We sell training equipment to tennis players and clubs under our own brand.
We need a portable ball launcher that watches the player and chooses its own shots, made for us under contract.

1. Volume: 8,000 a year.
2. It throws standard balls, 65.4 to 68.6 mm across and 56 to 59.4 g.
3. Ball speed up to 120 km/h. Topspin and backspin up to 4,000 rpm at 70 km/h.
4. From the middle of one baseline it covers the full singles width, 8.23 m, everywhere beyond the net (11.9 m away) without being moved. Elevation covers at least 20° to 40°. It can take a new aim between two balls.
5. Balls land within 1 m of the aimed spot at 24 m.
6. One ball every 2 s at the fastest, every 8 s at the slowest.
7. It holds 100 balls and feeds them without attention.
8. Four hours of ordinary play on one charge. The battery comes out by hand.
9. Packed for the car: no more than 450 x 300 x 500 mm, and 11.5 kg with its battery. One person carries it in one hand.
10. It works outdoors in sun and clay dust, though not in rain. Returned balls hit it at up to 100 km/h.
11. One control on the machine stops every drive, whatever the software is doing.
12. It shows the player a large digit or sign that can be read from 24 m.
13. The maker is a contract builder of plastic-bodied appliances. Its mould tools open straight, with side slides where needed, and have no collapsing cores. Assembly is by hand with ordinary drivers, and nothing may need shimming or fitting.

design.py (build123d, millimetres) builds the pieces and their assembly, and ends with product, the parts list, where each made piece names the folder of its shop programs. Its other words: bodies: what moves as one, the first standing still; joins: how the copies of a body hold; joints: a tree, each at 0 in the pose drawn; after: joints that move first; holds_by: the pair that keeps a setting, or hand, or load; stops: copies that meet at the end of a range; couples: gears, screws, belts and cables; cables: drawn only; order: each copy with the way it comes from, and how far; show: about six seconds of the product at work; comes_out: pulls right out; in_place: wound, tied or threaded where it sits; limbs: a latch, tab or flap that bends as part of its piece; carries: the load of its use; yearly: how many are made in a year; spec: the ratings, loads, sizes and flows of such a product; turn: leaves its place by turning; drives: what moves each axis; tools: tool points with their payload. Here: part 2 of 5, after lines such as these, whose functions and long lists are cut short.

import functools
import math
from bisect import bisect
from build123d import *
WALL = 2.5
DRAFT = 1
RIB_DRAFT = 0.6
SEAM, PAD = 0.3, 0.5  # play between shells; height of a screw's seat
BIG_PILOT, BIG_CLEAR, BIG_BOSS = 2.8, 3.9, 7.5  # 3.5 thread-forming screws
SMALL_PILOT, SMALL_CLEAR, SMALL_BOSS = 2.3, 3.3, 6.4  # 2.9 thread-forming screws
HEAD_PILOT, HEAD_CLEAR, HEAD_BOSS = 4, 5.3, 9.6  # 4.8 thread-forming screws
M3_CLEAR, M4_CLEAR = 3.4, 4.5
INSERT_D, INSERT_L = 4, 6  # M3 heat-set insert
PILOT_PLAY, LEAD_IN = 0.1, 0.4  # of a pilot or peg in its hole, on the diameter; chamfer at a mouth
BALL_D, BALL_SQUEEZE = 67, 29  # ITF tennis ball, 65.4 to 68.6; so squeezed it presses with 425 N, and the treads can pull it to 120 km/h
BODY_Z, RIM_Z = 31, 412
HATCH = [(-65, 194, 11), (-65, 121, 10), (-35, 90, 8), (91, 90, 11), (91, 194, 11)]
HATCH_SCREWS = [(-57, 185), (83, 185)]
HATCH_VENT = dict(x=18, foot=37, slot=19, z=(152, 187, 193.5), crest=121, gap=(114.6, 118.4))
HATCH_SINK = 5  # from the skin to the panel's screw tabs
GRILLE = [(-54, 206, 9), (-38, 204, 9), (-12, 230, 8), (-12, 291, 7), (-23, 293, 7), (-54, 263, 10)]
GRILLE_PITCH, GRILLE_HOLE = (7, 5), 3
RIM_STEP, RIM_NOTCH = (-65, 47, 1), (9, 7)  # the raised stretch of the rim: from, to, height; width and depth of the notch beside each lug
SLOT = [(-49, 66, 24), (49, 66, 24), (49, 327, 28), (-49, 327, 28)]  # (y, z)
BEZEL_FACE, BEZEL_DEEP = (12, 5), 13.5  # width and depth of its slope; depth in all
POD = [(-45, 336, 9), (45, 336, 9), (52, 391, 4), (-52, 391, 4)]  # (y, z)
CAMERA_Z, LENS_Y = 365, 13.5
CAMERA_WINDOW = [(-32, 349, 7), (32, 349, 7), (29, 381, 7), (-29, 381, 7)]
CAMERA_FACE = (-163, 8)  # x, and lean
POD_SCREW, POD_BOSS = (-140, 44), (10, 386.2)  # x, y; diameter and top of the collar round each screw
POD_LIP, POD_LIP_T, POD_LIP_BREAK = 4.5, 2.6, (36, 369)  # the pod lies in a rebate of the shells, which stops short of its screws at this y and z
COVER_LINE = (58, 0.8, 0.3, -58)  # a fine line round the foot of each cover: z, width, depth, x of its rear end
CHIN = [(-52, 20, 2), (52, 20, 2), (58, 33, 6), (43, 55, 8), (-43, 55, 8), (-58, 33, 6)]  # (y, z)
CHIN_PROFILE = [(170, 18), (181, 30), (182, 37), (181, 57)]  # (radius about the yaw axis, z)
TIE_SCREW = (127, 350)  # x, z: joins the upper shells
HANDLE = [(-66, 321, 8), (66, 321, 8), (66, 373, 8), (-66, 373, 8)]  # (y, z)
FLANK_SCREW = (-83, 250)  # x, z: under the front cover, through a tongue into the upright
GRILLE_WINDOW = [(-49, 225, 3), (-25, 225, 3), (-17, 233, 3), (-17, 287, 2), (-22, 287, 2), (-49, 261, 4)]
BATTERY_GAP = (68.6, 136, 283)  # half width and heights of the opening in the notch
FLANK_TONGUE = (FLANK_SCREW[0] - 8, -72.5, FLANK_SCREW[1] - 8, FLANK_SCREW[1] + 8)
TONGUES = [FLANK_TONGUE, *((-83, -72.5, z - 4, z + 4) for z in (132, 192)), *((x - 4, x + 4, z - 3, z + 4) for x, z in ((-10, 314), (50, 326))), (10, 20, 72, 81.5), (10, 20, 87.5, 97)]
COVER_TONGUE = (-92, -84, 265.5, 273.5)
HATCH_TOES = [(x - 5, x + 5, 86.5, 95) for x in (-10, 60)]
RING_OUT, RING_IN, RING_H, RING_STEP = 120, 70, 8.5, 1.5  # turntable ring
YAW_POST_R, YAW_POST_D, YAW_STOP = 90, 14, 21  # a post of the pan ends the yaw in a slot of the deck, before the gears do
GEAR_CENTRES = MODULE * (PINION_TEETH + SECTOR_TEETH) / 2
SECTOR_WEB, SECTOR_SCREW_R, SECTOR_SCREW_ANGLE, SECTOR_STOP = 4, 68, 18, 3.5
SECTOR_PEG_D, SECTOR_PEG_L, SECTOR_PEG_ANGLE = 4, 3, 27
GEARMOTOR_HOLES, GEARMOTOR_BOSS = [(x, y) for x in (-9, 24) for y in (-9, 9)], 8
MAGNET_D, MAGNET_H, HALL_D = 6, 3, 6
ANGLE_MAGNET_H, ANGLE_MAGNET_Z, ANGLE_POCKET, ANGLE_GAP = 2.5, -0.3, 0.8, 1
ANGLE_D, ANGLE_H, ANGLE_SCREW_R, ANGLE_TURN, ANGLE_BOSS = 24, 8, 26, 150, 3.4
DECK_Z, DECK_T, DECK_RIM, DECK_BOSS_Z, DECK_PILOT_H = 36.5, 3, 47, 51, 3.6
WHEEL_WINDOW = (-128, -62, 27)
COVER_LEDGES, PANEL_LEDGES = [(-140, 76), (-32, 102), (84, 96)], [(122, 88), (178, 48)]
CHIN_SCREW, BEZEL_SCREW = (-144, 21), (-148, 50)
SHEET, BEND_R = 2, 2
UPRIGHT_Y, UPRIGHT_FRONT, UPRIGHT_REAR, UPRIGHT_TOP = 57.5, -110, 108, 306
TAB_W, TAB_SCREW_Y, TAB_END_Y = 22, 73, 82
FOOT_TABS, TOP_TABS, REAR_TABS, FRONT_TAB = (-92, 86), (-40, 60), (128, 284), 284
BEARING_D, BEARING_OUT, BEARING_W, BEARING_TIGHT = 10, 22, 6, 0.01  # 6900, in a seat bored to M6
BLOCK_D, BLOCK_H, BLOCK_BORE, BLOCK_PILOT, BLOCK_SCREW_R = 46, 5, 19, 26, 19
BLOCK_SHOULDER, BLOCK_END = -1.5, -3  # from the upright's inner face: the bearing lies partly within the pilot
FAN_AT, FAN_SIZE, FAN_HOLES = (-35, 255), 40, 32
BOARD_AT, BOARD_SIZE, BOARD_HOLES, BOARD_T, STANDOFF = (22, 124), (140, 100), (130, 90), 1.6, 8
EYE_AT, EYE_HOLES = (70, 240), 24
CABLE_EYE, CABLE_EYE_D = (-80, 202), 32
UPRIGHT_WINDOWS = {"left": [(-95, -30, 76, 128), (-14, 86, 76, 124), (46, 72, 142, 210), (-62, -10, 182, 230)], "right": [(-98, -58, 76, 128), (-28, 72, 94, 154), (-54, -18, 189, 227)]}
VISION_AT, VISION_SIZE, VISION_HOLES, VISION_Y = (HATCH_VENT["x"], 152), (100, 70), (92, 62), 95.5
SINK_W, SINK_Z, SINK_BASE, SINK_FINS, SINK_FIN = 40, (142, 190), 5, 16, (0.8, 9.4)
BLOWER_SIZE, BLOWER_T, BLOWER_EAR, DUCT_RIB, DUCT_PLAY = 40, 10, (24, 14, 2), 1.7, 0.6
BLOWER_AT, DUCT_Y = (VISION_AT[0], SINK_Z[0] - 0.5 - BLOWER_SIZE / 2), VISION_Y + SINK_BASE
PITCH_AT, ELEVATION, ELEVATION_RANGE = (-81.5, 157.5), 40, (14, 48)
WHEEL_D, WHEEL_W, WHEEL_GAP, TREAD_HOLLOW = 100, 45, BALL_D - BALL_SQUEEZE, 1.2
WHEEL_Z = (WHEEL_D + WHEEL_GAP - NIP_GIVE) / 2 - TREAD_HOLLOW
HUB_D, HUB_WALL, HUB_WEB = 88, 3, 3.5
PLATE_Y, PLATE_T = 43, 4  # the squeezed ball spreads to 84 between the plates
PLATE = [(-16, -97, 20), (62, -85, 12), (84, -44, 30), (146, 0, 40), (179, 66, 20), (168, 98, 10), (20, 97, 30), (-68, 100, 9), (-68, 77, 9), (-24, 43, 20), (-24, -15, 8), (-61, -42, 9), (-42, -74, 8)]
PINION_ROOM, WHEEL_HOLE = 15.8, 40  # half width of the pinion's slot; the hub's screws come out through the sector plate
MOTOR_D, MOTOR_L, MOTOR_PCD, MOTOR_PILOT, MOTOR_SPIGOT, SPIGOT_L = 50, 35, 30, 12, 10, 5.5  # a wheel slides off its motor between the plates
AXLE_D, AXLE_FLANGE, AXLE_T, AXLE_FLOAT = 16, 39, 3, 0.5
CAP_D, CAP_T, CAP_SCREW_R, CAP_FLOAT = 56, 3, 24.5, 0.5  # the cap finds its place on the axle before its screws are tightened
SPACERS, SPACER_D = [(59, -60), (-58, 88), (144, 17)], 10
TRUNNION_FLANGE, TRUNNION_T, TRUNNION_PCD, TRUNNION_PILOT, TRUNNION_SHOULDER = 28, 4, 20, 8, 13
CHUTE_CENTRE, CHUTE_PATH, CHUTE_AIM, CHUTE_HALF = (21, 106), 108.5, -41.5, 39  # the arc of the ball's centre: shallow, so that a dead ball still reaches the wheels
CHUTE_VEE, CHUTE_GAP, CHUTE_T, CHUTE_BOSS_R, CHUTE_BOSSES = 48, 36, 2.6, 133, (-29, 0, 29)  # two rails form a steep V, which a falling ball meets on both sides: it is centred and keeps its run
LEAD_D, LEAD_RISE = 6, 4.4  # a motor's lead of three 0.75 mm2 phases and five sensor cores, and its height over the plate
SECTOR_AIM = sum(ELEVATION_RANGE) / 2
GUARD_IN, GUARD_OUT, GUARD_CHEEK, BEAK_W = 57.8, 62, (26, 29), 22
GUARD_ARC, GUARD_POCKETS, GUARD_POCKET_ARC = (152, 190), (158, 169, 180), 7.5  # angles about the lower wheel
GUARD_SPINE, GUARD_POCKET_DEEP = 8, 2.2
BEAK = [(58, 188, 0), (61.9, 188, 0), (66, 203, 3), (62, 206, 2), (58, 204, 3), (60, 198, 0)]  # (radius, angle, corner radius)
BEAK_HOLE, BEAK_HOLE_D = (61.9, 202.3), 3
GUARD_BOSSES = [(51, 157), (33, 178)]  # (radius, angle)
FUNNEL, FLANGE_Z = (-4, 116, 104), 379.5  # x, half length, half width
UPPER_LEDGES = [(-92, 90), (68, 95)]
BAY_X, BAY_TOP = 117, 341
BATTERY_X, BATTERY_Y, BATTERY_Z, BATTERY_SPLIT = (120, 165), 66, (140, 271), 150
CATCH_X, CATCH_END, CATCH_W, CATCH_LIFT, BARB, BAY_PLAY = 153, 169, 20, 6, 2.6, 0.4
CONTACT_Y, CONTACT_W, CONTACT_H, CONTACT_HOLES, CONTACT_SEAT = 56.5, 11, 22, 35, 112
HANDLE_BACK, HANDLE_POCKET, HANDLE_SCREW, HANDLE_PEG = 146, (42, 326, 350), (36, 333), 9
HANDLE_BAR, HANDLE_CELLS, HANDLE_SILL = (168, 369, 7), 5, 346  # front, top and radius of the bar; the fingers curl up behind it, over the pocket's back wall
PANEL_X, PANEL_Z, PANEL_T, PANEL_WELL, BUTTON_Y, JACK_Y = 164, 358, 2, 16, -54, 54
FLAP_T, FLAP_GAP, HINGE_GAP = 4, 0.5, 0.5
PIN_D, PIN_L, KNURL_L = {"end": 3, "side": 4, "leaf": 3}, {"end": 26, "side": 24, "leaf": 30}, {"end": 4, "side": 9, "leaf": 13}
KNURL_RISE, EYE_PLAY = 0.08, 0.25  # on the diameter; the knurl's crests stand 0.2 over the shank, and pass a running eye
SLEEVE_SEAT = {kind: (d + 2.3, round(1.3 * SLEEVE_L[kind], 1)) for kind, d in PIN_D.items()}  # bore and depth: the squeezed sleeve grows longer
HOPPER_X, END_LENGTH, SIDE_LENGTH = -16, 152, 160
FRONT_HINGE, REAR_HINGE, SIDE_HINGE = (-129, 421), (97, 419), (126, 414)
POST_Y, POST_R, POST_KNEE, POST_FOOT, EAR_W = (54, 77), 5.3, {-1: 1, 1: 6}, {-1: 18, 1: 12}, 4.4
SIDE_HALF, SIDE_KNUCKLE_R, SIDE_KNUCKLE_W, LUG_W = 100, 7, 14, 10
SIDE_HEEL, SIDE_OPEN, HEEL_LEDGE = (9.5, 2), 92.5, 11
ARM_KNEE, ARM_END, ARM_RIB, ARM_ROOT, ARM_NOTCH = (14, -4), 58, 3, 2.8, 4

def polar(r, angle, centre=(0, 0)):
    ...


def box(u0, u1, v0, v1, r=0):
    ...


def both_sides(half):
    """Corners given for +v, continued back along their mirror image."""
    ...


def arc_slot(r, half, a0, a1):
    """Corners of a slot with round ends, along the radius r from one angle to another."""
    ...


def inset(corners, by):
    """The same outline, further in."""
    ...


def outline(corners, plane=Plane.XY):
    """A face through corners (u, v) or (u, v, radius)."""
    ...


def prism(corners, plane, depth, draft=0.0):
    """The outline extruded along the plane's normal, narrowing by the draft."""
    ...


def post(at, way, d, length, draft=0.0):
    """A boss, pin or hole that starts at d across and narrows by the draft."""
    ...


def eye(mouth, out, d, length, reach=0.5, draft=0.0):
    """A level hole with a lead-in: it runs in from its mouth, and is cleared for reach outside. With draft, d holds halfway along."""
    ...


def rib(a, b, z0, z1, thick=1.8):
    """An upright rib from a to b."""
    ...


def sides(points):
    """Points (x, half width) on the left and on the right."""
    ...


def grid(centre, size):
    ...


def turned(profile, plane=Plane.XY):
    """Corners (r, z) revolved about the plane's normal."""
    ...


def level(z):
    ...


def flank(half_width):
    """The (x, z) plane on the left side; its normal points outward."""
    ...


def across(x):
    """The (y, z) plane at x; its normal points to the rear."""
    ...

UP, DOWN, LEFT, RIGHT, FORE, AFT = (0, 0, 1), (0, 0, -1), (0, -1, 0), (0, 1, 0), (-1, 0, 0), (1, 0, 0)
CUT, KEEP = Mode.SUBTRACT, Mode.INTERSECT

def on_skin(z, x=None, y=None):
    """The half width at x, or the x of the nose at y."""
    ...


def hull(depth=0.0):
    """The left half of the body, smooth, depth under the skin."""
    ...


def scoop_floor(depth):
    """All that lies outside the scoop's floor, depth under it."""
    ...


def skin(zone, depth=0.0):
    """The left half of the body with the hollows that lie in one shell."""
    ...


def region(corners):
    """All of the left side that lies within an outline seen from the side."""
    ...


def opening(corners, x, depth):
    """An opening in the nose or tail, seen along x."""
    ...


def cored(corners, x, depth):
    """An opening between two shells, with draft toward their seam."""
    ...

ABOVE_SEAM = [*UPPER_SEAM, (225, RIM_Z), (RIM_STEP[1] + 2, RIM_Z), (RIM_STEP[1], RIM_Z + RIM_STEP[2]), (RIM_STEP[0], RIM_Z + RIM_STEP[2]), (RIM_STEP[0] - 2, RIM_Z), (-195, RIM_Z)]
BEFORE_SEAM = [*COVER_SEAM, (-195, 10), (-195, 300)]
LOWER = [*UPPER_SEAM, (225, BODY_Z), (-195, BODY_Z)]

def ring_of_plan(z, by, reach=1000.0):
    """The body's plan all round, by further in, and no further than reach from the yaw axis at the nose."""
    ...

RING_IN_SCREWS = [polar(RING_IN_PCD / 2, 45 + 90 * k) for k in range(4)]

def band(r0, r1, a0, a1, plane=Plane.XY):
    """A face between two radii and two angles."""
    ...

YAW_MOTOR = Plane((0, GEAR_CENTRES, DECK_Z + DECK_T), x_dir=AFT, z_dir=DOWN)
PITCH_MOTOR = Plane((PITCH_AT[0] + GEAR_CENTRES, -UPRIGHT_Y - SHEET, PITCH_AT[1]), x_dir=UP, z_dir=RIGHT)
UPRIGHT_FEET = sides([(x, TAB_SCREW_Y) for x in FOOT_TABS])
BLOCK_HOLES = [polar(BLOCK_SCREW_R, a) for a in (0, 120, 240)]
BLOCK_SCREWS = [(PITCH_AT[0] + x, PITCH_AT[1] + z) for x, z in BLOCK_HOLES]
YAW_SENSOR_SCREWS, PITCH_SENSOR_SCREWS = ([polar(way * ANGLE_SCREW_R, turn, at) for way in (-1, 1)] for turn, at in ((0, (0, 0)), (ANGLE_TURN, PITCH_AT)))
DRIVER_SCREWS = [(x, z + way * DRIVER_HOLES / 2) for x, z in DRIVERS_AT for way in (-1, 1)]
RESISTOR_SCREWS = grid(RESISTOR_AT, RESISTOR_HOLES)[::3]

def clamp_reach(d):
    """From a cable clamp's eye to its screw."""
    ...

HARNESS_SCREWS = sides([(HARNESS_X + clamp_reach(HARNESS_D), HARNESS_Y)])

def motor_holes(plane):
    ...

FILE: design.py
def make_deck():
    floor, gap, (x0, x1, half) = DECK_Z + DECK_T, WALL + 0.4, WHEEL_WINDOW
    from_above = UPRIGHT_FEET + sides([BEZEL_SCREW]) + HARNESS_SCREWS
    from_below = sides([*COVER_LEDGES, *PANEL_LEDGES, CHIN_SCREW])
    ribs = [((-146, y), (215, y)) for y in (-32, 32)] + [((x, -120), (x, 120)) for x in (-52, 106, 150)] + [((0, -TAB_SCREW_Y), (0, -32)), ((52, -120), (52, 32))] + [((-170, y), (x, y)) for y, x in ((-TAB_SCREW_Y, 200), (TAB_SCREW_Y, -52))]
    pilot, slot = (RING_IN - PILOT_PLAY) / 2, arc_slot(YAW_POST_R, YAW_POST_D / 2 + 0.8, 270.5 - YAW_STOP, 269.5 + YAW_STOP)
    with BuildPart() as stiffeners:
        add([rib(a, b, floor - 1, DECK_RIM - 1, 2.1) for a, b in ribs])
        add(Solid.make_loft([ring_of_plan(z, gap + 1.3) for z in (DECK_Z, DECK_RIM)], ruled=True), mode=KEEP)
    with BuildPart() as deck:
        add(Solid.make_loft([ring_of_plan(DECK_Z, gap), ring_of_plan(DECK_RIM, gap + 0.2)], ruled=True))
        add(Solid.make_loft([ring_of_plan(floor, gap + 2.7), ring_of_plan(DECK_RIM + 1, gap + 2.5)], ruled=True), mode=CUT)
        add(stiffeners.part)
        add([post((*at, floor), UP, BIG_BOSS + 0.3, DECK_BOSS_Z - floor, RIB_DRAFT) for at in from_above + from_below])
        add([post((*at, DECK_Z), DOWN, BIG_BOSS, PAD) for at in from_below])
        add(turned([(pilot - 2.6, DECK_Z), (pilot, DECK_Z), (pilot, DECK_Z - DECK_PILOT_H + 0.6), (pilot - 0.6, DECK_Z - DECK_PILOT_H), (pilot - 2.4, DECK_Z - DECK_PILOT_H)]))  # pilot for the ring
        add([post((0, 0, floor), UP, ANGLE_D, 1), *(post((*at, DECK_Z), DOWN, SMALL_BOSS + 0.2, ANGLE_BOSS, RIB_DRAFT) for at in YAW_SENSOR_SCREWS)])  # the yaw sensor's pilot and bosses
        add([post((0, 0, DECK_Z), UP, BLOCK_BORE, DECK_T + 1, -RIB_DRAFT), *(post((*at, floor), DOWN, SMALL_PILOT, DECK_T + ANGLE_BOSS, RIB_DRAFT) for at in YAW_SENSOR_SCREWS)], mode=CUT)
        add(prism(inset(slot, -2.2), level(floor), 2, DRAFT))
        add(prism(slot, level(DECK_Z), DECK_T + 2, -RIB_DRAFT), mode=CUT)
        add([post((*at, floor), UP, 11, DECK_RIM - floor, -DRAFT) for at in RING_IN_SCREWS], mode=CUT)
        add([post((*at, DECK_BOSS_Z), DOWN, BIG_PILOT, 12.4, RIB_DRAFT) for at in from_above], mode=CUT)
        add([post((*at, DECK_Z - PAD), UP, BIG_PILOT, 12.9, RIB_DRAFT) for at in from_below], mode=CUT)
        with BuildSketch(level(floor)):
            with Locations(RING_IN_SCREWS):
                Circle(M4_CLEAR / 2)
            with Locations([(p.X, p.Y) for p in motor_holes(YAW_MOTOR)]):
                Circle(M3_CLEAR / 2)
            with Locations((0, GEAR_CENTRES)):
                Circle((GEARMOTOR_BOSS + PILOT_PLAY) / 2)
            with Locations(((x0 + x1) / 2, 0)):
                RectangleRounded(x1 - x0, 2 * half, 6)  # room for the lower wheel; dirt falls through
        extrude(amount=-DECK_T, mode=CUT)
    return deck.part


def upright_holes(side):
    """(x, z, diameter) in the web of the "left" or "right" upright."""
    holes = [(*PITCH_AT, BLOCK_PILOT), *((*at, M3_CLEAR) for at in BLOCK_SCREWS), (*FLANK_SCREW, BIG_PILOT)]
    holes += [(*FAN_AT, FAN_SIZE - 6), *((*at, SMALL_PILOT) for at in grid(FAN_AT, (FAN_HOLES, FAN_HOLES)))]
    if side == "left":
        return holes + [(PITCH_MOTOR.origin.X, PITCH_AT[1], GEARMOTOR_BOSS + PILOT_PLAY), *((p.X, p.Z, M3_CLEAR) for p in motor_holes(PITCH_MOTOR)), (*EYE_AT, 11), *((EYE_AT[0], EYE_AT[1] + way * EYE_HOLES / 2, SMALL_PILOT) for way in (-1, 1))]
    return holes + [(*CABLE_EYE, CABLE_EYE_D)] + [(*at, 4.2) for at in grid(BOARD_AT, BOARD_HOLES)] + [(*at, SMALL_PILOT) for at in DRIVER_SCREWS + RESISTOR_SCREWS + PITCH_SENSOR_SCREWS]


BEND_OUT = BEND_R + SHEET
UPRIGHT_WEB = box(UPRIGHT_FRONT, UPRIGHT_REAR - BEND_OUT - 2, DECK_BOSS_Z + BEND_OUT + 2, UPRIGHT_TOP - BEND_OUT - 2, 3)
# Each tab: where its bend begins (x, z), the way it leaves the web, its hole.
UPRIGHT_TABS = [*(((x, DECK_BOSS_Z + BEND_OUT), (0, -1), BIG_CLEAR) for x in FOOT_TABS), *(((x, UPRIGHT_TOP - BEND_OUT), (0, 1), 5.4) for x in TOP_TABS), *(((UPRIGHT_REAR - BEND_OUT, z), (1, 0), BIG_CLEAR) for z in REAR_TABS), ((UPRIGHT_FRONT - 2, FRONT_TAB), (-1, 0), BIG_CLEAR)]


def upright_tab(hole):
    """A tab that leaves the web along x and is bent up to z; the web's inner face is z = 0."""
    with BuildPart() as tab:
        with BuildSketch(Plane.XZ):
            add(band(BEND_R, BEND_OUT, -90, 0).moved(Pos(0, BEND_OUT)))
            Polygon((-3, 0), (0, 0), (0, SHEET), (-3, SHEET), align=None)
        extrude(amount=TAB_W / 2, both=True)
        end = TAB_END_Y - UPRIGHT_Y
        add(prism([(-TAB_W / 2, BEND_OUT), (TAB_W / 2, BEND_OUT), (TAB_W / 2, end, 4), (-TAB_W / 2, end, 4)], across(BEND_R), SHEET))
        add(post((0, 0, TAB_SCREW_Y - UPRIGHT_Y), AFT, hole, 10), mode=CUT)
    return tab.part


def upright(side):
    with BuildPart() as plate:
        with BuildSketch(flank(UPRIGHT_Y)):
            add(outline(UPRIGHT_WEB))
            add([outline(box(*window, 8)) for window in UPRIGHT_WINDOWS[side]], mode=CUT)
            for x, z, d in upright_holes(side):
                with Locations((x, z)):
                    Circle(d / 2, mode=CUT)
        extrude(amount=SHEET)
        for (x, z), (u, v), hole in UPRIGHT_TABS:
            add(upright_tab(hole).moved(Plane((x, -UPRIGHT_Y, z), x_dir=(u, 0, v), z_dir=LEFT).location))
    return plate.part


def make_left_upright():
    return upright("left")


def make_right_upright():
    return mirror(upright("right"), Plane.XZ)


BLOCK_SEAT = BEARING_OUT - BEARING_TIGHT


def make_bearing_block():
    """z = 0 lies on the upright; the bearing goes in from +z."""
    bore, pilot, rim, seat = BLOCK_BORE / 2, BLOCK_PILOT / 2 - 0.05, BLOCK_D / 2, BLOCK_SEAT / 2
    with BuildPart() as block:
        with BuildSketch(Plane.XZ):
            Polygon((bore, BLOCK_END), (pilot - 0.5, BLOCK_END), (pilot, BLOCK_END + 0.5), (pilot, 0), (rim, 0), (rim, BLOCK_H - 0.5), (rim - 0.5, BLOCK_H),
                    (seat + 0.5, BLOCK_H), (seat, BLOCK_H - 0.5), (seat, BLOCK_SHOULDER), (bore, BLOCK_SHOULDER), align=None)
        revolve(axis=Axis.Z)
        with Locations(BLOCK_HOLES):
            Hole(1.5)
    return block.part


# ================================================================ head
CHUTE_SCREWS = [polar(CHUTE_BOSS_R, CHUTE_AIM + a, CHUTE_CENTRE) for a in CHUTE_BOSSES]
GUARD_SCREWS = [polar(*at, (0, -WHEEL_Z)) for at in GUARD_BOSSES]
TRUNNION_SCREWS = [polar(TRUNNION_PCD / 2, a) for a in (0, 120, 240)]
SECTOR_SCREWS, SECTOR_PEGS = ([polar(SECTOR_SCREW_R, SECTOR_AIM + way * angle) for way in (-1, 1)] for angle in (SECTOR_SCREW_ANGLE, SECTOR_PEG_ANGLE))
MOTOR_SCREWS = [polar(MOTOR_PCD / 2, 45 + 90 * k) for k in range(4)]
PLATE_WINDOW = arc_slot(GEAR_CENTRES, PINION_ROOM, ELEVATION_RANGE[0] - 3, ELEVATION_RANGE[1] + 3)
LEAD_CLAMPS = [((-15, -31), polar(1, 225)), ((24, 29), (0, 1))]  # the eye of each, and the way to its screw
LEAD_SCREWS = [(x + u * clamp_reach(LEAD_D), z + v * clamp_reach(LEAD_D)) for (x, z), (u, v) in LEAD_CLAMPS]
CAP_HOLES = [polar(CAP_SCREW_R, a) for a in (0, 120, 240)]
CAP_SCREWS = [(x, z + v) for z in (-WHEEL_Z, WHEEL_Z) for x, v in CAP_HOLES]
PLATE_TAPS, PLATE_PEGS = {"motor": LEAD_SCREWS, "sector": SECTOR_SCREWS + CAP_SCREWS}, {"motor": [], "sector": SECTOR_PEGS}
COUNTERSINK = 6.9  # ISO 10642 M3
SPACER_SINK, SPACER_HEAD_UNDER = 9.2, 0.12  # ISO 10642 M4: these heads centre each spacer in both plates, which then line up within the wheel caps' float


def plate_holes(kind):
    """Punched holes (x, z, diameter) of the "motor" or "sector" plate."""
    holes = [*((*at, HEAD_CLEAR) for at in CHUTE_SCREWS + GUARD_SCREWS), *((*at, M4_CLEAR) for at in SPACERS), (0, 0, TRUNNION_PILOT)]
    if kind == "motor":
        return holes + [hole for z in (-WHEEL_Z, WHEEL_Z) for hole in [(0, z, MOTOR_PILOT + 0.1), *((x, z + v, M4_CLEAR) for x, v in MOTOR_SCREWS)]]
    return holes + [(0, z, WHEEL_HOLE) for z in (-WHEEL_Z, WHEEL_Z)]


def head_plate(kind):
    """Flat on z = 0; z = 0 is the inner face of the sector plate and the outer face of the motor plate."""
    inside = Plane.XY.offset(PLATE_T) if kind == "motor" else Plane((0, 0, 0), x_dir=AFT, z_dir=DOWN)
    outside, out = (0, DOWN) if kind == "motor" else (PLATE_T, UP)
    with BuildPart() as plate:
        with BuildSketch():
            add(outline(PLATE))
            add(outline(PLATE_WINDOW), mode=CUT)
            for x, z, d in plate_holes(kind) + [(*at, SECTOR_PEG_D + PILOT_PLAY) for at in PLATE_PEGS[kind]] + [(*at, 3) for at in PLATE_TAPS[kind]]:
                with Locations((x, z)):
                    Circle(d / 2, mode=CUT)
        extrude(amount=PLATE_T)
        with Locations(inside), Locations(TRUNNION_SCREWS):
            CounterSinkHole(M3_CLEAR / 2, COUNTERSINK / 2, counter_sink_angle=90)
        with Locations([Plane((*at, outside), z_dir=out) for at in SPACERS]):
            CounterSinkHole(M4_CLEAR / 2, SPACER_SINK / 2, counter_sink_angle=90)
    return plate.part


def make_motor_plate():
    return head_plate("motor")


def make_sector_plate():
    return head_plate("sector")


JOURNAL_Z = UPRIGHT_Y - BLOCK_SHOULDER - BEARING_W - PLATE_Y - PLATE_T
TRUNNION = [(0, -3), (TRUNNION_PILOT / 2 - 0.55, -3), (TRUNNION_PILOT / 2 - 0.05, -2.5), (TRUNNION_PILOT / 2 - 0.05, 0), (TRUNNION_FLANGE / 2 - 0.4, 0), (TRUNNION_FLANGE / 2, 0.4), (TRUNNION_FLANGE / 2, TRUNNION_T - 0.4), (TRUNNION_FLANGE / 2 - 0.4, TRUNNION_T),
            (TRUNNION_SHOULDER / 2, TRUNNION_T), (TRUNNION_SHOULDER / 2, JOURNAL_Z), (BEARING_D / 2, JOURNAL_Z), (BEARING_D / 2, JOURNAL_Z + BEARING_W + 0.4), (BEARING_D / 2 - 0.6, JOURNAL_Z + BEARING_W + 1), (0, JOURNAL_Z + BEARING_W + 1)]
TRUNNION_END = (0, *TRUNNION[-1])


def make_trunnion():
    with BuildPart() as trunnion:
        with BuildSketch(Plane.XZ):
            Polygon(*TRUNNION, align=None)
        revolve(axis=Axis.Z)
        with Locations(TRUNNION_SCREWS):
            Hole(1.5)
        with Locations(TRUNNION_END):
            Hole(MAGNET_D / 2 + 0.05, ANGLE_POCKET)  # for the pitch sensor's magnet
    return trunnion.part


SPACER_TAP, SPACER_DRILL = 10, 14


def make_spacer():
    with BuildPart() as spacer:
        Cylinder(SPACER_D / 2, 2 * PLATE_Y)
        for way in (-1, 1):
            add(turned([(0, 0), (2, 0), (2, SPACER_TAP), (1.65, SPACER_TAP), (1.65, SPACER_DRILL - 1), (0, SPACER_DRILL)], Plane((0, 0, way * PLATE_Y), z_dir=(0, 0, -way))), mode=CUT)
    return spacer.part


def chute_radius(z, depth=0.0):
    """Of a rail's running face, or depth behind it, z from the head's middle."""
    return CHUTE_PATH + (BALL_D / 2 + depth) / math.cos(math.radians(CHUTE_VEE)) - z * math.tan(math.radians(CHUTE_VEE))


def chute_trough(depth):
    """All that lies on the ball's side of a rail, to depth behind its face."""
    return turned([(0, 0), (chute_radius(0, depth), 0), (chute_radius(PLATE_Y, depth), PLATE_Y), (0, PLATE_Y)])


def make_chute():
    """One rail, about the centre of its arc; z runs from the head's middle to the plate that carries it."""
    with BuildPart() as rail:
        with BuildSketch(Plane.XZ.rotated((0, 0, -CHUTE_HALF))):
            Polygon(*((chute_radius(z, depth), z) for z, depth in ((CHUTE_GAP / 2, 0), (CHUTE_GAP / 2, CHUTE_T), (PLATE_Y, CHUTE_T), (PLATE_Y, 0))), align=None)
        revolve(axis=Axis.Z, revolution_arc=2 * CHUTE_HALF)
        add([post((*polar(CHUTE_BOSS_R, a), PLATE_Y), DOWN, HEAD_BOSS, PLATE_Y - CHUTE_GAP / 2, -RIB_DRAFT) - chute_trough(CHUTE_T / 2) for a in CHUTE_BOSSES])
        add([post((*polar(CHUTE_BOSS_R, a), PLATE_Y), DOWN, HEAD_PILOT, PLATE_Y - CHUTE_GAP / 2, RIB_DRAFT) - chute_trough(CHUTE_T) for a in CHUTE_BOSSES], mode=CUT)  # blind, under the ball's track
    return rail.part


def make_wheel_guard():
    """A hood about the lower wheel's axis, z. Each of its cheeks takes two screws."""
    (a0, a1), (inner, outer), lean = GUARD_ARC, GUARD_CHEEK, math.tan(math.radians(RIB_DRAFT))
    plan = [polar(GUARD_OUT + 9, a0), polar(GUARD_OUT + 9, a1), (*polar(MOTOR_D / 2 + 3, a1 + 6), 5), (*polar(MOTOR_D / 2 + 3, 164), 5), (*polar(46, a0 - 2), 4)]
    pocket = lambda a, grow, z: band(GUARD_OUT - GUARD_POCKET_DEEP - grow, GUARD_OUT + 2, a - grow, a + GUARD_POCKET_ARC + grow, level(z)).outer_wire()
    with BuildPart() as guard:
        add(turned([(0, 0), (GUARD_OUT, 0), (GUARD_OUT - BEAK_W * lean, BEAK_W), (GUARD_IN + 1, outer), (0, outer)]))
        add(prism(plan, Plane.XY, outer, RIB_DRAFT), mode=KEEP)
        add(turned([(0, 0), (GUARD_IN, 0), (GUARD_IN, inner - 1), (GUARD_IN - 1, inner), (0, inner + GUARD_IN * lean)]), mode=CUT)
        add(prism([(*polar(r, a), corner) for r, a, corner in BEAK], Plane.XY, BEAK_W, RIB_DRAFT))
        add([Solid.make_loft([pocket(a, 0, GUARD_SPINE), pocket(a, (outer - GUARD_SPINE) * lean, outer)], ruled=True) for a in GUARD_POCKETS], mode=CUT)
        add(post((*polar(*BEAK_HOLE), BEAK_W), DOWN, BEAK_HOLE_D, BEAK_W, RIB_DRAFT), mode=CUT)
        add([post((*polar(*at), PLATE_Y), DOWN, HEAD_BOSS, PLATE_Y - outer + 1, -RIB_DRAFT) for at in GUARD_BOSSES])
        add([post((*polar(*at), PLATE_Y), DOWN, HEAD_PILOT, PLATE_Y - outer, RIB_DRAFT) for at in GUARD_BOSSES], mode=CUT)
        mirror(about=Plane.XY)
    return guard.part


HUB_SEAT = MOTOR_L - PLATE_Y  # the web's face that lies on the motor, from the wheel's middle
HUB_W = WHEEL_W - 2


def make_wheel_hub():
    """z points away from the motor."""
    r, face, lean = HUB_D / 2, HUB_SEAT + HUB_WEB, math.tan(math.radians(1.5))
    mid = HUB_SEAT + HUB_WEB / 2
    with BuildPart() as hub:
        add(turned([(MOTOR_SPIGOT / 2, HUB_SEAT), (r - HUB_WALL - 1, HUB_SEAT, 1.5), (r - HUB_WALL - 1 + (HUB_W / 2 + HUB_SEAT) * lean, -HUB_W / 2), (r - (HUB_W / 2 + mid) * lean * 0.6, -HUB_W / 2), (r, mid),
                    (r - (HUB_W / 2 - mid) * lean * 0.6, HUB_W / 2), (r - HUB_WALL - 1 + (HUB_W / 2 - face) * lean * 1.6, HUB_W / 2), (r - HUB_WALL - 1, face, 1.5), (MOTOR_SPIGOT / 2, face)]))
        with Locations(MOTOR_SCREWS):
            add(post((0, 0, face), DOWN, M4_CLEAR + 0.4, HUB_WEB, 3), mode=CUT)
        with PolarLocations(29, 8, 22.5):
            add(post((0, 0, face), DOWN, 12, HUB_WEB, 5), mode=CUT)  # cooling holes
    return hub.part


HUB_FACE, CAP_MOUTH = HUB_SEAT + HUB_WEB, BLOCK_SHOULDER + BEARING_W
AXLE_SHOULDER = PLATE_Y + PLATE_T - CAP_MOUTH - AXLE_FLOAT - HUB_FACE
AXLE_L, AXLE_SOCKET, AXLE_DRILL = AXLE_SHOULDER + BEARING_W + 1, SPIGOT_L - HUB_WEB + 0.5, (8, 6)  # the socket for the motor's spigot is bored from a hole so wide and deep

AXLE = [(AXLE_FLANGE / 2 - 0.4, 0), (AXLE_FLANGE / 2, 0.4), (AXLE_FLANGE / 2, AXLE_T), (AXLE_D / 2 + 1, AXLE_T), (AXLE_D / 2, AXLE_T + 1), (AXLE_D / 2, AXLE_SHOULDER - 1.5), (TRUNNION_SHOULDER / 2, AXLE_SHOULDER),
        (BEARING_D / 2, AXLE_SHOULDER), (BEARING_D / 2, AXLE_L - 0.6), (BEARING_D / 2 - 0.6, AXLE_L)]


def make_wheel_axle():
    """z = 0 lies on the hub's web. The motor's spigot centres it, and the hub's four screws hold it."""
    socket, drill, deep = MOTOR_SPIGOT / 2, AXLE_DRILL[0] / 2, AXLE_DRILL[1]
    with BuildPart() as axle:
        with BuildSketch(Plane.XZ):
            Polygon(*AXLE, (0, AXLE_L), (0, deep), (drill, deep - 0.6 * drill), (drill, AXLE_SOCKET), (socket, AXLE_SOCKET), (socket, 0.3), (socket + 0.3, 0), align=None)
        revolve(axis=Axis.Z)
        with Locations(MOTOR_SCREWS):
            Hole(M4_CLEAR / 2)
    return axle.part


CAP = [(BLOCK_BORE / 2, -CAP_T), (CAP_D / 2, -CAP_T), (CAP_D / 2, 0), ((WHEEL_HOLE - CAP_FLOAT) / 2, 0), ((WHEEL_HOLE - CAP_FLOAT) / 2, CAP_MOUTH - 0.5), ((WHEEL_HOLE - CAP_FLOAT) / 2 - 0.5, CAP_MOUTH)]


def make_wheel_cap():
    """z = 0 lies on the outside of the sector plate; the bearing goes in from +z."""
    seat = BLOCK_SEAT / 2
    with BuildPart() as cap:
        with BuildSketch(Plane.XZ):
            Polygon(*CAP, (seat + 0.5, CAP_MOUTH), (seat, CAP_MOUTH - 0.5), (seat, BLOCK_SHOULDER), (BLOCK_BORE / 2, BLOCK_SHOULDER), align=None)
        revolve(axis=Axis.Z)
        with Locations(CAP_HOLES):
            Hole(M3_CLEAR / 2)
    return cap.part


def hub_envelope():
    r, lean, mid = HUB_D / 2, math.tan(math.radians(1.5)) * 0.6, HUB_SEAT + HUB_WEB / 2
    return turned([(0, -HUB_W / 2), (r - (HUB_W / 2 + mid) * lean, -HUB_W / 2), (r, mid), (r - (HUB_W / 2 - mid) * lean, HUB_W / 2), (0, HUB_W / 2)])


def make_tread():
    r, half, edge = WHEEL_D / 2, WHEEL_W / 2, 3.5
    with BuildPart() as tread:
        with BuildSketch(Plane.XZ):
            with BuildLine():
                Polyline((r - edge, half), (HUB_D / 2 - 2, half), (HUB_D / 2 - 2, -half), (r - edge, -half))
                RadiusArc((r - edge, -half), (r, edge - half), -edge)
                ThreePointArc((r, edge - half), (r - TREAD_HOLLOW, 0), (r, half - edge))
                RadiusArc((r, half - edge), (r - edge, half), -edge)
            make_face()
        revolve(axis=Axis.Z)
        add(hub_envelope(), mode=CUT)
    return tread.part


# ================================================================ shells
def fork(place, length=40):
    """A ledge with a slot for a screw on the place's z axis. It bears on z = 0, and its root lies toward -y."""
    lean, tip = math.tan(math.radians(RIB_DRAFT)), 5
    ends = [outline(box(-7 - lean * d, 7 + lean * d, -lean * (d - tip), WALL + lean * (d - tip)), flank(d - tip)).outer_wire() for d in (0, length)]
    slot = prism([(-BIG_CLEAR / 2, -2, 1.9), (BIG_CLEAR / 2, -2, 1.9), (BIG_CLEAR / 2 + 0.3, tip + 1), (-BIG_CLEAR / 2 - 0.3, tip + 1)], level(-1), 5)
    return (Solid.make_loft(ends, ruled=True) - slot).moved(place)


def under_deck(x, y):
    """A fork from the left wall that lies under the deck."""
    return fork(Plane((x, -y, DECK_Z - PAD), x_dir=FORE, z_dir=DOWN).location)


def tongue_plane(tongue):
    """The half width at which a tongue lies, just behind the shell that covers it."""
    x0, x1, z0, z1 = tongue
    return round(min(on_skin(z, x) for x in (x0, x1) for z in (z0, z1)) - WALL - 0.4, 1)


def tongue(blade, own, half_width=None):
    """A blade behind the next shell, on a stem that stands within its own shell's region."""
    w = half_width or tongue_plane(blade)
    return prism(box(*blade), flank(w), -2) + (prism(box(*blade), flank(w), 9) & own)


def hatch_tab(x, z):
    """Blade and half width of the tab that takes a hatch screw."""
    edge = HATCH[0][0] if x < 0 else HATCH[-1][0]
    out = math.copysign(1, x)
    return (*sorted((edge + out * WALL, x - out * 5)), z - 5, HATCH[0][1] + WALL), round(on_skin(z, x) - HATCH_SINK, 1)


def under_shell(zone, fittings):
    """Bosses and ribs, trimmed to the middle of the wall."""
    return [s for f in fittings for s in (f & skin(zone, WALL / 2)).solids()]


def battery_opening():
    half, z0, z1 = BATTERY_GAP
    return cored(box(-half, half, z0, z1, 4), BAY_X + 5, 70)


def panel_region(hatch):
    return region(inset(LOWER, SEAM)) - [region(BEFORE_SEAM), *[region(HATCH)] * hatch]


def cover_region():
    return region(inset(LOWER, SEAM)) & region(inset(BEFORE_SEAM, SEAM))


def hatch_region():
    return region(inset(HATCH, 2 * SEAM))


def side_panel(hatch):
    x, z = FLANK_SCREW
    seat = UPRIGHT_Y + SHEET
    own = panel_region(hatch)
    tabs = [hatch_tab(*at) for at in HATCH_SCREWS] * hatch
    fittings = [under_deck(*at) for at in PANEL_LEDGES] + [tongue(blade, own) for blade in TONGUES[: len(TONGUES) - 1 + hatch]] + [post((x, -seat, z), LEFT, 11.4, tongue_plane(FLANK_TONGUE) - seat - 1, -RIB_DRAFT)]
    fittings += [tongue(blade, own, w) + post((u, 1 - w, v), RIGHT, 2 * INSERT_D, INSERT_L + 1, RIB_DRAFT) for (blade, w), (u, v) in zip(tabs, HATCH_SCREWS)]
    with BuildPart() as panel:
        add(skin("side"))
        add(own, mode=KEEP)
        add(skin("side", WALL), mode=CUT)
        add([battery_opening(), cored(HANDLE, 150, 60), prism(GRILLE_WINDOW, flank(80), 50)], mode=CUT)
        add(under_shell("side", fittings))
        add([post((x, -seat - WALL, z), LEFT, 7.6, 60, -RIB_DRAFT), post((x, -seat, z), LEFT, BIG_CLEAR, WALL)], mode=CUT)
        for (_, w), (u, v) in zip(tabs, HATCH_SCREWS):
            add(post((u, -w, v), RIGHT, INSERT_D, 10), mode=CUT)
    return panel.part


def make_left_panel():
    return side_panel(True)


def make_right_panel():
    return mirror(side_panel(False), Plane.XZ)  # the far flank has no hatch


def make_left_cover():
    own, (z, wide, deep, end) = cover_region(), COVER_LINE
    with BuildPart() as cover:
        add(skin("cover"))
        add(own, mode=KEEP)
        add(skin("cover", WALL), mode=CUT)
        add([cored(SLOT, -200, 60), cored(CHIN, -200, 45)], mode=CUT)
        add(prism(box(-200, end, z - wide / 2, z + wide / 2), flank(0), 130) - hull(deep), mode=CUT)
        add(under_shell("cover", [*(under_deck(*at) for at in COVER_LEDGES), tongue(COVER_TONGUE, own)]))
    return cover.part


def make_right_cover():
    return mirror(make_left_cover(), Plane.XZ)


LUG_X = [HOPPER_X + way * (SIDE_HALF - SIDE_KNUCKLE_W - HINGE_GAP) for way in (-1, 1)]  # the outer faces of the side flap's lugs
HEEL_STOP = SIDE_HINGE[0] - SIDE_HEEL[1] * math.sin(math.radians(SIDE_OPEN)) + SIDE_HEEL[0] * math.cos(math.radians(SIDE_OPEN))


def hinge_post(hinge, out):
    """A post for the front flap (out = -1) or the rear flap (1), with the rib and root that run from its stem into the wall."""
    (x, z), (y0, y1), knee, foot = hinge, POST_Y, RIM_Z - POST_KNEE[out], RIM_Z - POST_FOOT[out]
    r, lean = POST_R, (y1 - y0) * math.tan(math.radians(RIB_DRAFT))

    def section(less, y):
        stem = [(x + out * (r - less), z), (x + out * (r - less), knee), (x + out * (1 - less), foot + less), (x - out * (r - 2 - less), foot + less), (x - out * (r - less), RIM_Z - 1), (x - out * (r - less), z)]
        return Wire([*(Edge.make_line(a, b) for a, b in zip(stem, stem[1:])), Edge.make_three_point_arc(stem[-1], (x, z + r - less), stem[0])]).moved(flank(y).location)

    rib = prism([(x + out * r, RIM_Z), (x + out * r, knee), (x + out, foot), (x - out * 3, foot), (x - out * 3, RIM_Z)], flank(y0), -24) - hull(WALL / 2)
    root = Solid.make_loft([section(lean, y1), section(lean * 1.5, y1 + (y1 - y0) / 2)], ruled=True) & hull(WALL / 2) & prism(box(x - 10, x + 10, foot, RIM_Z - 1), flank(y1), y1)
    return Solid.make_loft([section(0, y0), section(lean, y1)], ruled=True), rib, root


def post_hollows(hinge, out):
    """The core's pockets in a post: in the stem, the sleeve's seat, and the pin's eye."""
    (x, z), (y0, y1), foot = hinge, POST_Y, RIM_Z - POST_FOOT[out]
    stem = [(x + out * (POST_R - 3.4), z - POST_R), (x + out * (POST_R - 3.4), RIM_Z - POST_KNEE[out]), (x - out * 1.2, foot + 3), (x - out * 2, foot + 3), (x - out * (POST_R - 3), z - POST_R)]
    return [prism(stem, flank(y1 - WALL), 30 - y1, -RIB_DRAFT), eye((x, -y0, z), RIGHT, *SLEEVE_SEAT["end"], draft=RIB_DRAFT), eye((x, -y1, z), LEFT, PIN_D["end"] + EYE_PLAY, y1 - y0)]


def lug_hollow(x, out):
    # cored from within the shell
    (y, z), mid = SIDE_HINGE, x - out * LUG_W / 2
    ends = [outline(box(mid - half, mid + half, low, high), flank(at)).outer_wire() for at, half, low, high in ((y, 2.4, z - 6.2, z - 4.6), (98, 2.8, z - 14.6, z - 4.2))]
    return Solid.make_loft(ends, ruled=True)


def side_lug(x, out):
    """A lug for the side flap, with the ledge that its heel opens against."""
    (y, z), r = SIDE_HINGE, SIDE_KNUCKLE_R - 0.3
    mid = x - out * LUG_W / 2
    with BuildPart() as lug:
        add(prism([(-y - r, z + r - 0.2, r - 0.3), (-y - r, z - r, r - 0.3), (-100, z - r - 10), (-100, RIM_Z + 0.1), (r - y, RIM_Z + 0.4, 0), (r - y, z + r, r - 0.3)], across(mid - LUG_W), 2 * LUG_W))
        add(prism(box(mid - LUG_W / 2, mid + LUG_W / 2, z - 30, z + 10), flank(y + r + 1), -40, -RIB_DRAFT), mode=KEEP)
        add(prism(box(*sorted((x - out * 2, x + out * HEEL_LEDGE)), z - SIDE_HEEL[0] - 1.5, z - SIDE_KNUCKLE_R - 0.7), flank(HEEL_STOP), -28, -RIB_DRAFT))
    return lug.part - hull(WALL / 2)


def pod_room():
    """What the pod takes of the nose, and the way through the lip behind it."""
    (y, z), (foot, low, _), (_, high, _) = POD_LIP_BREAK, POD[1], POD[2]
    edge = lambda at: foot + (POD[2][0] - foot) * (at - low) / (high - low)
    way = [(0, low + POD_LIP), (edge(low + POD_LIP) - POD_LIP, low + POD_LIP, 5), (edge(z) - POD_LIP, z), (edge(z) - SEAM, z), (edge(high - 1.5) - SEAM, high - 1.5, 2), (y, high - 1.5), (y, high - POD_LIP), (0, high - POD_LIP)]
    return [(cored(POD, -200, 75) & LEFT_HALF) - hull(WALL).moved(Pos(0.1, 0, 0)), opening([(-u, *rest) for u, *rest in way], -200, 75)]


def pod_lip():
    """A second wall behind the pod's opening. Its back runs straight out into the shell, so that the core draws."""
    low, high, y, lean = POD[0][1] - POD_LIP, POD[2][1] + POD_LIP, POD[2][0] - 2, math.tan(math.radians(RIB_DRAFT))
    nose = lambda z: on_skin(z, y=y)
    back = Edge.make_spline([(nose(z) + WALL * math.hypot(1, (nose(z + 2) - nose(z - 2)) / 4) + POD_LIP_T, 6 - y, z) for z in range(int(low) - 3, int(high) + 6, 4)])
    behind = Face(Wire([back, *Wire.make_polygon([back @ 1, back @ 1 + Vector(30, 0), back @ 0 + Vector(60, 0), back @ 0], close=False).edges()]))
    band = opening([(-SEAM / 3, low), (-SEAM / 3, high), (-75, high + 75 * lean), (-75, low - 75 * lean)], -200, 90)
    return (hull(WALL / 2) & band) - Solid.extrude(behind, (40 * lean, -40, 0)) - hull(WALL).moved(Pos(POD_LIP_T, 0, 0))


def upper_shell(hole):
    x, z = TIE_SCREW
    with BuildPart() as shell:
        add(skin("upper"))
        add(region(ABOVE_SEAM), mode=KEEP)
        add(skin("upper", WALL), mode=CUT)
        add(pod_lip())
        for room in (*pod_room(), cored(SLOT, -200, 60), cored(HANDLE, 150, 60), arm_notches()):
            add(room, mode=CUT)
        add(under_shell("upper", [*(fork(Pos(u, -v, FLANGE_Z + PAD)) for u, v in UPPER_LEDGES), post((x, -SEAM / 3, z), LEFT, 11, 110, -RIB_DRAFT)]))
        add([*hinge_post(FRONT_HINGE, -1), *hinge_post(REAR_HINGE, 1)])
        add([side_lug(at, out) for at, out in zip(LUG_X, (-1, 1))])
        deep = WALL if hole == BIG_CLEAR else 12
        add([post((x, -deep - SEAM / 3, z), LEFT, 7.2, 110, -RIB_DRAFT), post((x, 0, z), LEFT, hole, deep + 1)], mode=CUT)
        add([*post_hollows(FRONT_HINGE, -1), *post_hollows(REAR_HINGE, 1), *(lug_hollow(at, out) for at, out in zip(LUG_X, (-1, 1)))], mode=CUT)
        add(lug_eyes() + rim_notches(), mode=CUT)
    return shell.part


def lug_eyes(reach=0.5):
    return [eye((x, -SIDE_HINGE[0], SIDE_HINGE[1]), (out, 0, 0), PIN_D["side"], LUG_W + 0.3, reach) for x, out in zip(LUG_X, (-1, 1))]


def rim_notches():
    """Beside each lug, so that a punch can drive its pin out."""
    wide, deep = RIM_NOTCH
    return [prism(box(*sorted((x - out * (LUG_W + 0.6), x - out * (LUG_W + wide))), RIM_Z - deep, RIM_Z + 3, 0.8), flank(104), 24, -RIB_DRAFT) for x, out in zip(LUG_X, (-1, 1))]


def arm_notches():
    """In the rim under each arm of the side flap, for its ribs"""
    return [prism(box(*sorted((x - out, x + out * (SIDE_KNUCKLE_W + 1.5))), RIM_Z - ARM_NOTCH, RIM_Z + 3, 0.8), flank(84), 40, -RIB_DRAFT) for x, out in zip(LUG_X, (-1, 1))]


def make_left_shell():
    return upper_shell(BIG_CLEAR)


def make_right_shell():
    return mirror(upper_shell(BIG_PILOT), Plane.XZ)


def vent_slot():
    """The air slot in the top of the hatch's hood."""
    x, half, (_, low, _), (near, far) = (HATCH_VENT[k] for k in ("x", "slot", "z", "gap"))
    return prism(box(x - half, x + half, -far, -near, 1.8), level(low), 20, -RIB_DRAFT)


BLOWER_SCREWS = grid(BLOWER_AT, (2 * BLOWER_EAR[0], 2 * BLOWER_EAR[1]))[::3]


def air_duct():
    """Three ribs round the heat sink, which lead the blower's air to the slot"""
    x, half, top = VISION_AT[0], SINK_W / 2 + DUCT_PLAY, SINK_Z[1] + DUCT_PLAY
    foot = SINK_Z[0] - 2
    ribs = [(x - half - DUCT_RIB, foot), (x - half, foot), (x - half, top), (x + half, top), (x + half, foot), (x + half + DUCT_RIB, foot), (x + half + DUCT_RIB, top + DUCT_RIB), (x - half - DUCT_RIB, top + DUCT_RIB)]
    return prism(ribs, flank(DUCT_Y), 22, -RIB_DRAFT)


def make_hatch():
    wells, ear = [(u, v, hatch_tab(u, v)[1]) for u, v in HATCH_SCREWS], DUCT_Y + BLOWER_EAR[2]
    with BuildPart() as hatch:
        add(skin("hatch"))
        add(hatch_region(), mode=KEEP)
        add(skin("hatch", WALL), mode=CUT)
        add(under_shell("hatch", [post((u, -w, v), LEFT, 10, 8, -DRAFT) for u, v, w in wells] + [post((u, -VISION_Y, v), LEFT, SMALL_BOSS - 0.4, 23, -RIB_DRAFT) for u, v in grid(VISION_AT, VISION_HOLES)]))
        add(under_shell("hatch", [air_duct(), *(post((u, -ear, v), LEFT, SMALL_BOSS - 0.4, 16, -RIB_DRAFT) for u, v in BLOWER_SCREWS)]))
        add(under_shell("hatch", [tongue(toe, hatch_region()) for toe in HATCH_TOES]))
        add([post((u, -w - 2.4, v), LEFT, 6.6, 6, -3) for u, v, w in wells] + [post((u, -w, v), LEFT, M3_CLEAR, 3) for u, v, w in wells], mode=CUT)
        add([post((u, -VISION_Y, v), LEFT, SMALL_PILOT, on_skin(v, u) - VISION_Y - 2, RIB_DRAFT) for u, v in grid(VISION_AT, VISION_HOLES)], mode=CUT)
        add([post((u, -ear, v), LEFT, SMALL_PILOT, on_skin(v, u) - ear - 2, RIB_DRAFT) for u, v in BLOWER_SCREWS], mode=CUT)
        add(vent_slot(), mode=CUT)
    return hatch.part


GRILLE_RISE = 1.8


def make_left_grille():
    field = outline(inset(GRILLE, 3.2))
    spots = [(GRILLE[0][0] + GRILLE_PITCH[0] * (i + j % 2 / 2), GRILLE[0][1] + GRILLE_PITCH[1] * j / 2) for i in range(8) for j in range(36)]
    with BuildPart() as grille:
        add(scoop_floor(0).moved(Pos(0, -0.05, 0)))
        add(scoop_floor(0).moved(Pos(0, -GRILLE_RISE, 0)), mode=CUT)
        add(prism(GRILLE, flank(85), 35), mode=KEEP)
        add([post((x, -85, z), LEFT, GRILLE_HOLE, 30) for x, z in spots if field.is_inside((x, z))], mode=CUT)
    return grille.part


def make_right_grille():
    return mirror(make_left_grille(), Plane.XZ)


def nose_ring(by, depth):
    """The slot's outline, by further in and depth behind the nose."""
    edge = outline(inset(SLOT, by)).outer_wire()
    nose = outline(inset(SLOT, min(by, 1))).outer_wire()
    runs = [[(e @ (k / 6), f @ (k / 6)) for k in range(7)] for e, f in zip(edge.order_edges(), nose.order_edges())]
    return Wire([Edge.make_spline([(on_skin(round(q.Y), y=q.X) + depth, p.X, p.Y) for p, q in run], parameters=list(range(7))) for run in runs])


BEZEL_FOOT_X, BEZEL_EAR_X = -167, UPRIGHT_FRONT - 2 - BEND_OUT


def make_bezel():
    (wide, slope), (x, y), sill, half = BEZEL_FACE, BEZEL_SCREW, SLOT[0][1], SLOT[1][0]
    section = [(0.4, 0), (1.6, 0), (wide, slope), (wide - 0.3, BEZEL_DEEP), (wide - 2.3, BEZEL_DEEP), (wide - 2.6, slope + 1.2), (2.2, 2.9), (2, slope), (0.25, slope)]
    rings = [nose_ring(*s) for s in section]
    front, ear = on_skin(sill, y=0) + slope, BEZEL_EAR_X - 14
    with BuildPart() as foot:
        add(prism([(v, u) for u, v in both_sides([(DECK_BOSS_Z + 5, 38), (DECK_BOSS_Z - PAD, 42), (DECK_BOSS_Z - PAD, y + 7), (DECK_BOSS_Z + 10, y + 7), (sill + 11.4, half - 2)])], across(BEZEL_FOOT_X), WALL))
        add(prism(inset(SLOT, 0.2), across(front - 0.8), BEZEL_FOOT_X - front + 1, -DRAFT) & prism(box(-half, half, sill - 1, sill + 11.8), across(front - 1), 12, DRAFT))
        add(prism(inset(SLOT, 1.9), across(front - 1), 15, -DRAFT), mode=CUT)
        for way in (-1, 1):
            add(fork(Plane((x, way * y, DECK_BOSS_Z), x_dir=LEFT, z_dir=UP).location, x + 5 - BEZEL_FOOT_X - 1))
    with BuildPart() as stay:
        start = on_skin(FRONT_TAB - 12, y=half) + slope - 1
        loft([outline(box(half - 1.9 + out, half - 0.4 + 2 * out, FRONT_TAB - 12 + out, FRONT_TAB + 12 - out), across(at)) for at, out in ((start, 0), (ear + WALL, 0.5))])
        add(prism([(half - 1, FRONT_TAB - 11), (TAB_SCREW_Y + 5, FRONT_TAB - 5, 4), (TAB_SCREW_Y + 5, FRONT_TAB + 5, 4), (half - 1, FRONT_TAB + 11)], across(ear), WALL))
        add(post((ear + WALL, TAB_SCREW_Y, FRONT_TAB), AFT, BIG_BOSS, BEZEL_EAR_X - ear - WALL, RIB_DRAFT))
        add(post((ear, TAB_SCREW_Y, FRONT_TAB), AFT, BIG_PILOT, BEZEL_EAR_X - ear, RIB_DRAFT), mode=CUT)
    with BuildPart() as bezel:
        add(Solid(Shell([Face.make_surface_from_curves(e, f) for a, b in zip(rings, rings[1:] + rings[:1]) for e, f in zip(a.edges(), b.edges())])).fix())
        add([foot.part, stay.part, stay.part.mirror(Plane.XZ)])
        add(prism(box(-WHEEL_W / 2 - 3, WHEEL_W / 2 + 3, sill + 3, sill + 30, 3), across(front + 1.6), 12, -DRAFT), mode=CUT)  # room for the lower wheel
    return bezel.part


def chin_skin(depth):
    return turned([(120, CHIN_PROFILE[0][1]), *((r - depth * (1.35 if z < 33 else 1), z) for r, z in CHIN_PROFILE), (120, CHIN_PROFILE[-1][1])])


def make_chin():
    x, y = CHIN_SCREW
    with BuildPart() as chin:
        add(chin_skin(0))
        add(opening(inset(CHIN, SEAM), -190, 40), mode=KEEP)
        add(chin_skin(WALL), mode=CUT)
        for way in (-1, 1):
            add(fork(Plane((x, way * y, DECK_Z - PAD), x_dir=RIGHT, z_dir=DOWN).location) & chin_skin(WALL / 2))
    return chin.part


LEFT_HALF = prism(box(-220, 220, -150, 0), level(0), 450)
CAMERA_PLANE = Plane((CAMERA_FACE[0], 0, CAMERA_Z), x_dir=RIGHT, z_dir=(math.cos(math.radians(CAMERA_FACE[1])), 0, -math.sin(math.radians(CAMERA_FACE[1]))))
CAMERA_MOUTH = [(y, z - CAMERA_Z, r) for y, z, r in CAMERA_WINDOW]
MASK_X, CAMERA_BOARD_X, CAMERA_HOLES = -156, -140, 19


def hood(by, start=0.0):
    """The hood round the camera window, by outside its mouth."""
    return prism(inset(CAMERA_MOUTH, -by - start * 0.19), CAMERA_PLANE.offset(start), 30 - start, -11)


def pod_screw_well(x, y):
    return turned([(0, 0), (SMALL_CLEAR / 2, 0), (SMALL_CLEAR / 2, WALL), (3.1, WALL), (3.5, 30), (0, 30)], Plane((x, y, FLANGE_Z)))


def make_camera_pod():
    (x, y), (collar, top) = POD_SCREW, POD_BOSS
    with BuildPart() as pod:
        add(hull() + hood(2))
        add(opening(inset(POD, SEAM), -200, 75), mode=KEEP)
        add(LEFT_HALF, mode=KEEP)
        add(hull(WALL), mode=CUT)
        add(prism(box(-y - 5.5, -y + 5.5, FLANGE_Z + 0.1, POD[2][1] - 2), across(x + 6.5), -14, -RIB_DRAFT) & hull(1))
        add(post((x, -y, FLANGE_Z + 0.5), UP, collar, 9) & prism(box(-9, 9, -9, 9), Plane((x, -y, top)).rotated((0, -DRAFT, 0)), -9))
        add(hood(0, -2), mode=CUT)
        add(pod_screw_well(x, -y), mode=CUT)
        mirror(about=Plane.XZ)
    return pod.part


def mask_funnel(depth):
    """The dark funnel in front of the lenses, grown by depth."""
    floor = box(-LENS_Y - 10 - depth, LENS_Y + 10 + depth, CAMERA_Z - 10 - depth, CAMERA_Z + 10 + depth, 6 + depth)
    return Solid.make_loft([outline(inset(CAMERA_MOUTH, 0.9 - depth * 1.2), CAMERA_PLANE.offset(-0.3)).outer_wire(), outline(floor, across(MASK_X + depth)).outer_wire()], ruled=True)


CAMERA_SCREWS = [(way * LENS_Y + k * CAMERA_HOLES / 2, CAMERA_Z + k * CAMERA_HOLES / 2) for way in (-1, 1) for k in (-1, 1)]


def make_camera_mask():
    with BuildPart() as mask:
        add(prism(inset(CAMERA_MOUTH, 0.15), CAMERA_PLANE, 3, -11))
        add(mask_funnel(1.8) & prism(inset(CAMERA_MOUTH, 0.3), CAMERA_PLANE.offset(1), 12, -11))
        add([post((CAMERA_BOARD_X, y, z), FORE, 4.4, CAMERA_BOARD_X - CAMERA_FACE[0] - 1.6, -RIB_DRAFT) for y, z in CAMERA_SCREWS])
        add(mask_funnel(0), mode=CUT)
        add([post((MASK_X, way * LENS_Y, CAMERA_Z), AFT, 14.6, 1.9) for way in (-1, 1)], mode=CUT)
        add([post((CAMERA_BOARD_X, y, z), FORE, 1.85, 13, RIB_DRAFT) for y, z in CAMERA_SCREWS], mode=CUT)
    return mask.part


def handle_hollows(depth):
    """The finger pocket, and the wells for the power button and the charging socket."""
    (half, low, _), top, r, wall = HANDLE_POCKET, HANDLE_BAR[1] - WALL, PANEL_WELL / 2, min(depth, PANEL_T)
    pocket = prism(inset([(-half, low, 8), (half, low, 8), (half, top, 3), (-half, top, 3)], -depth), across(HANDLE_BACK - depth), 55, -RIB_DRAFT)
    well = [(JACK_Y - r - depth, PANEL_Z - r, 1), (JACK_Y + r, PANEL_Z - r, r - 1), (JACK_Y + r, PANEL_Z + r, r - 1), (JACK_Y - r - depth, PANEL_Z + r, 1)]
    well = prism(inset(well, -wall), across(PANEL_X - wall), 25, -DRAFT) & prism(box(half + 1, 80, low, top + 9), across(HANDLE_BACK), 55)
    return [pocket, well, well.mirror(Plane.XZ)]


def finger_room():
    """The room in front of the bar; it opens into the body."""
    (front, top, r), (half, _, under), back = HANDLE_BAR, HANDLE_POCKET, HANDLE_BACK - 9
    room = prism([(back, HANDLE_SILL - 0.2), (HANDLE_BACK, HANDLE_SILL), (front + r, under), (front + r, top + 3), (back, top + 3)], flank(half + 2), -2 * half - 4)
    return room & prism(box(-half - 0.4, half + 0.4, HANDLE_SILL - 1, top + 4), across(front + r), back - front - r, -RIB_DRAFT)


def handle_bar():
    """The round-nosed bar, and the cells that core it from outside."""
    (front, top, r), (half, _, under) = HANDLE_BAR, HANDLE_POCKET
    pitch = 2 * half / HANDLE_CELLS
    bar = prism([(front, under, r), (front + r + 1, under), (200, under + 0.3), (200, top + 0.4), (front, top, r)], flank(half + 1.5), -2 * half - 3)
    cells = [prism(box(y - pitch / 2 + 1.2, y + pitch / 2 - 1.2, under + 3.3, top - 3.3, 2), across(front + 3), 30, -RIB_DRAFT) for y in ((k + 0.5) * pitch - half for k in range(HANDLE_CELLS))]
    return bar, cells


def make_handle():
    (y, z), front = HANDLE_SCREW, BAY_X + WALL
    bar, cells = handle_bar()
    with BuildPart() as handle:
        add(hull())
        add(opening(inset(HANDLE, SEAM), 135, 70), mode=KEEP)
        add(LEFT_HALF, mode=KEEP)
        add(hull(WALL) - handle_hollows(WALL + 0.3), mode=CUT)
        add(post((HANDLE_BACK - 1, -y, z), FORE, HANDLE_PEG, HANDLE_BACK - 1 - front, RIB_DRAFT))
        add(handle_hollows(0), mode=CUT)
        add(finger_room() & hull(WALL - 0.1), mode=CUT)
        add(bar & hull() & LEFT_HALF)
        add([*cells, post((front, -y, z), AFT, BIG_PILOT, 22, RIB_DRAFT)], mode=CUT)
        mirror(about=Plane.XZ)
        add([post((PANEL_X, y, PANEL_Z), FORE, 8.2, 3) for y in (BUTTON_Y, JACK_Y)], mode=CUT)
    return handle.part


# ================================================================ battery
BAY_SCREWS = [(way * TAB_SCREW_Y, z) for z in REAR_TABS for way in (-1, 1)]
CATCH_Z = BATTERY_Z[1] + BAY_PLAY + BARB  # top of the ridge on the case
BAY_ROOM = box(-BATTERY_Y - BAY_PLAY, BATTERY_Y + BAY_PLAY, BATTERY_Z[0], CATCH_Z + BAY_PLAY, 2.5)
CONTACT_SCREWS = [(CONTACT_Y, BATTERY_SPLIT + (CONTACT_H + way * CONTACT_HOLES) / 2) for way in (-1, 1)]


def case_front(z):
    return BATTERY_X[0] + (z - BATTERY_SPLIT) * math.tan(math.radians(RIB_DRAFT))
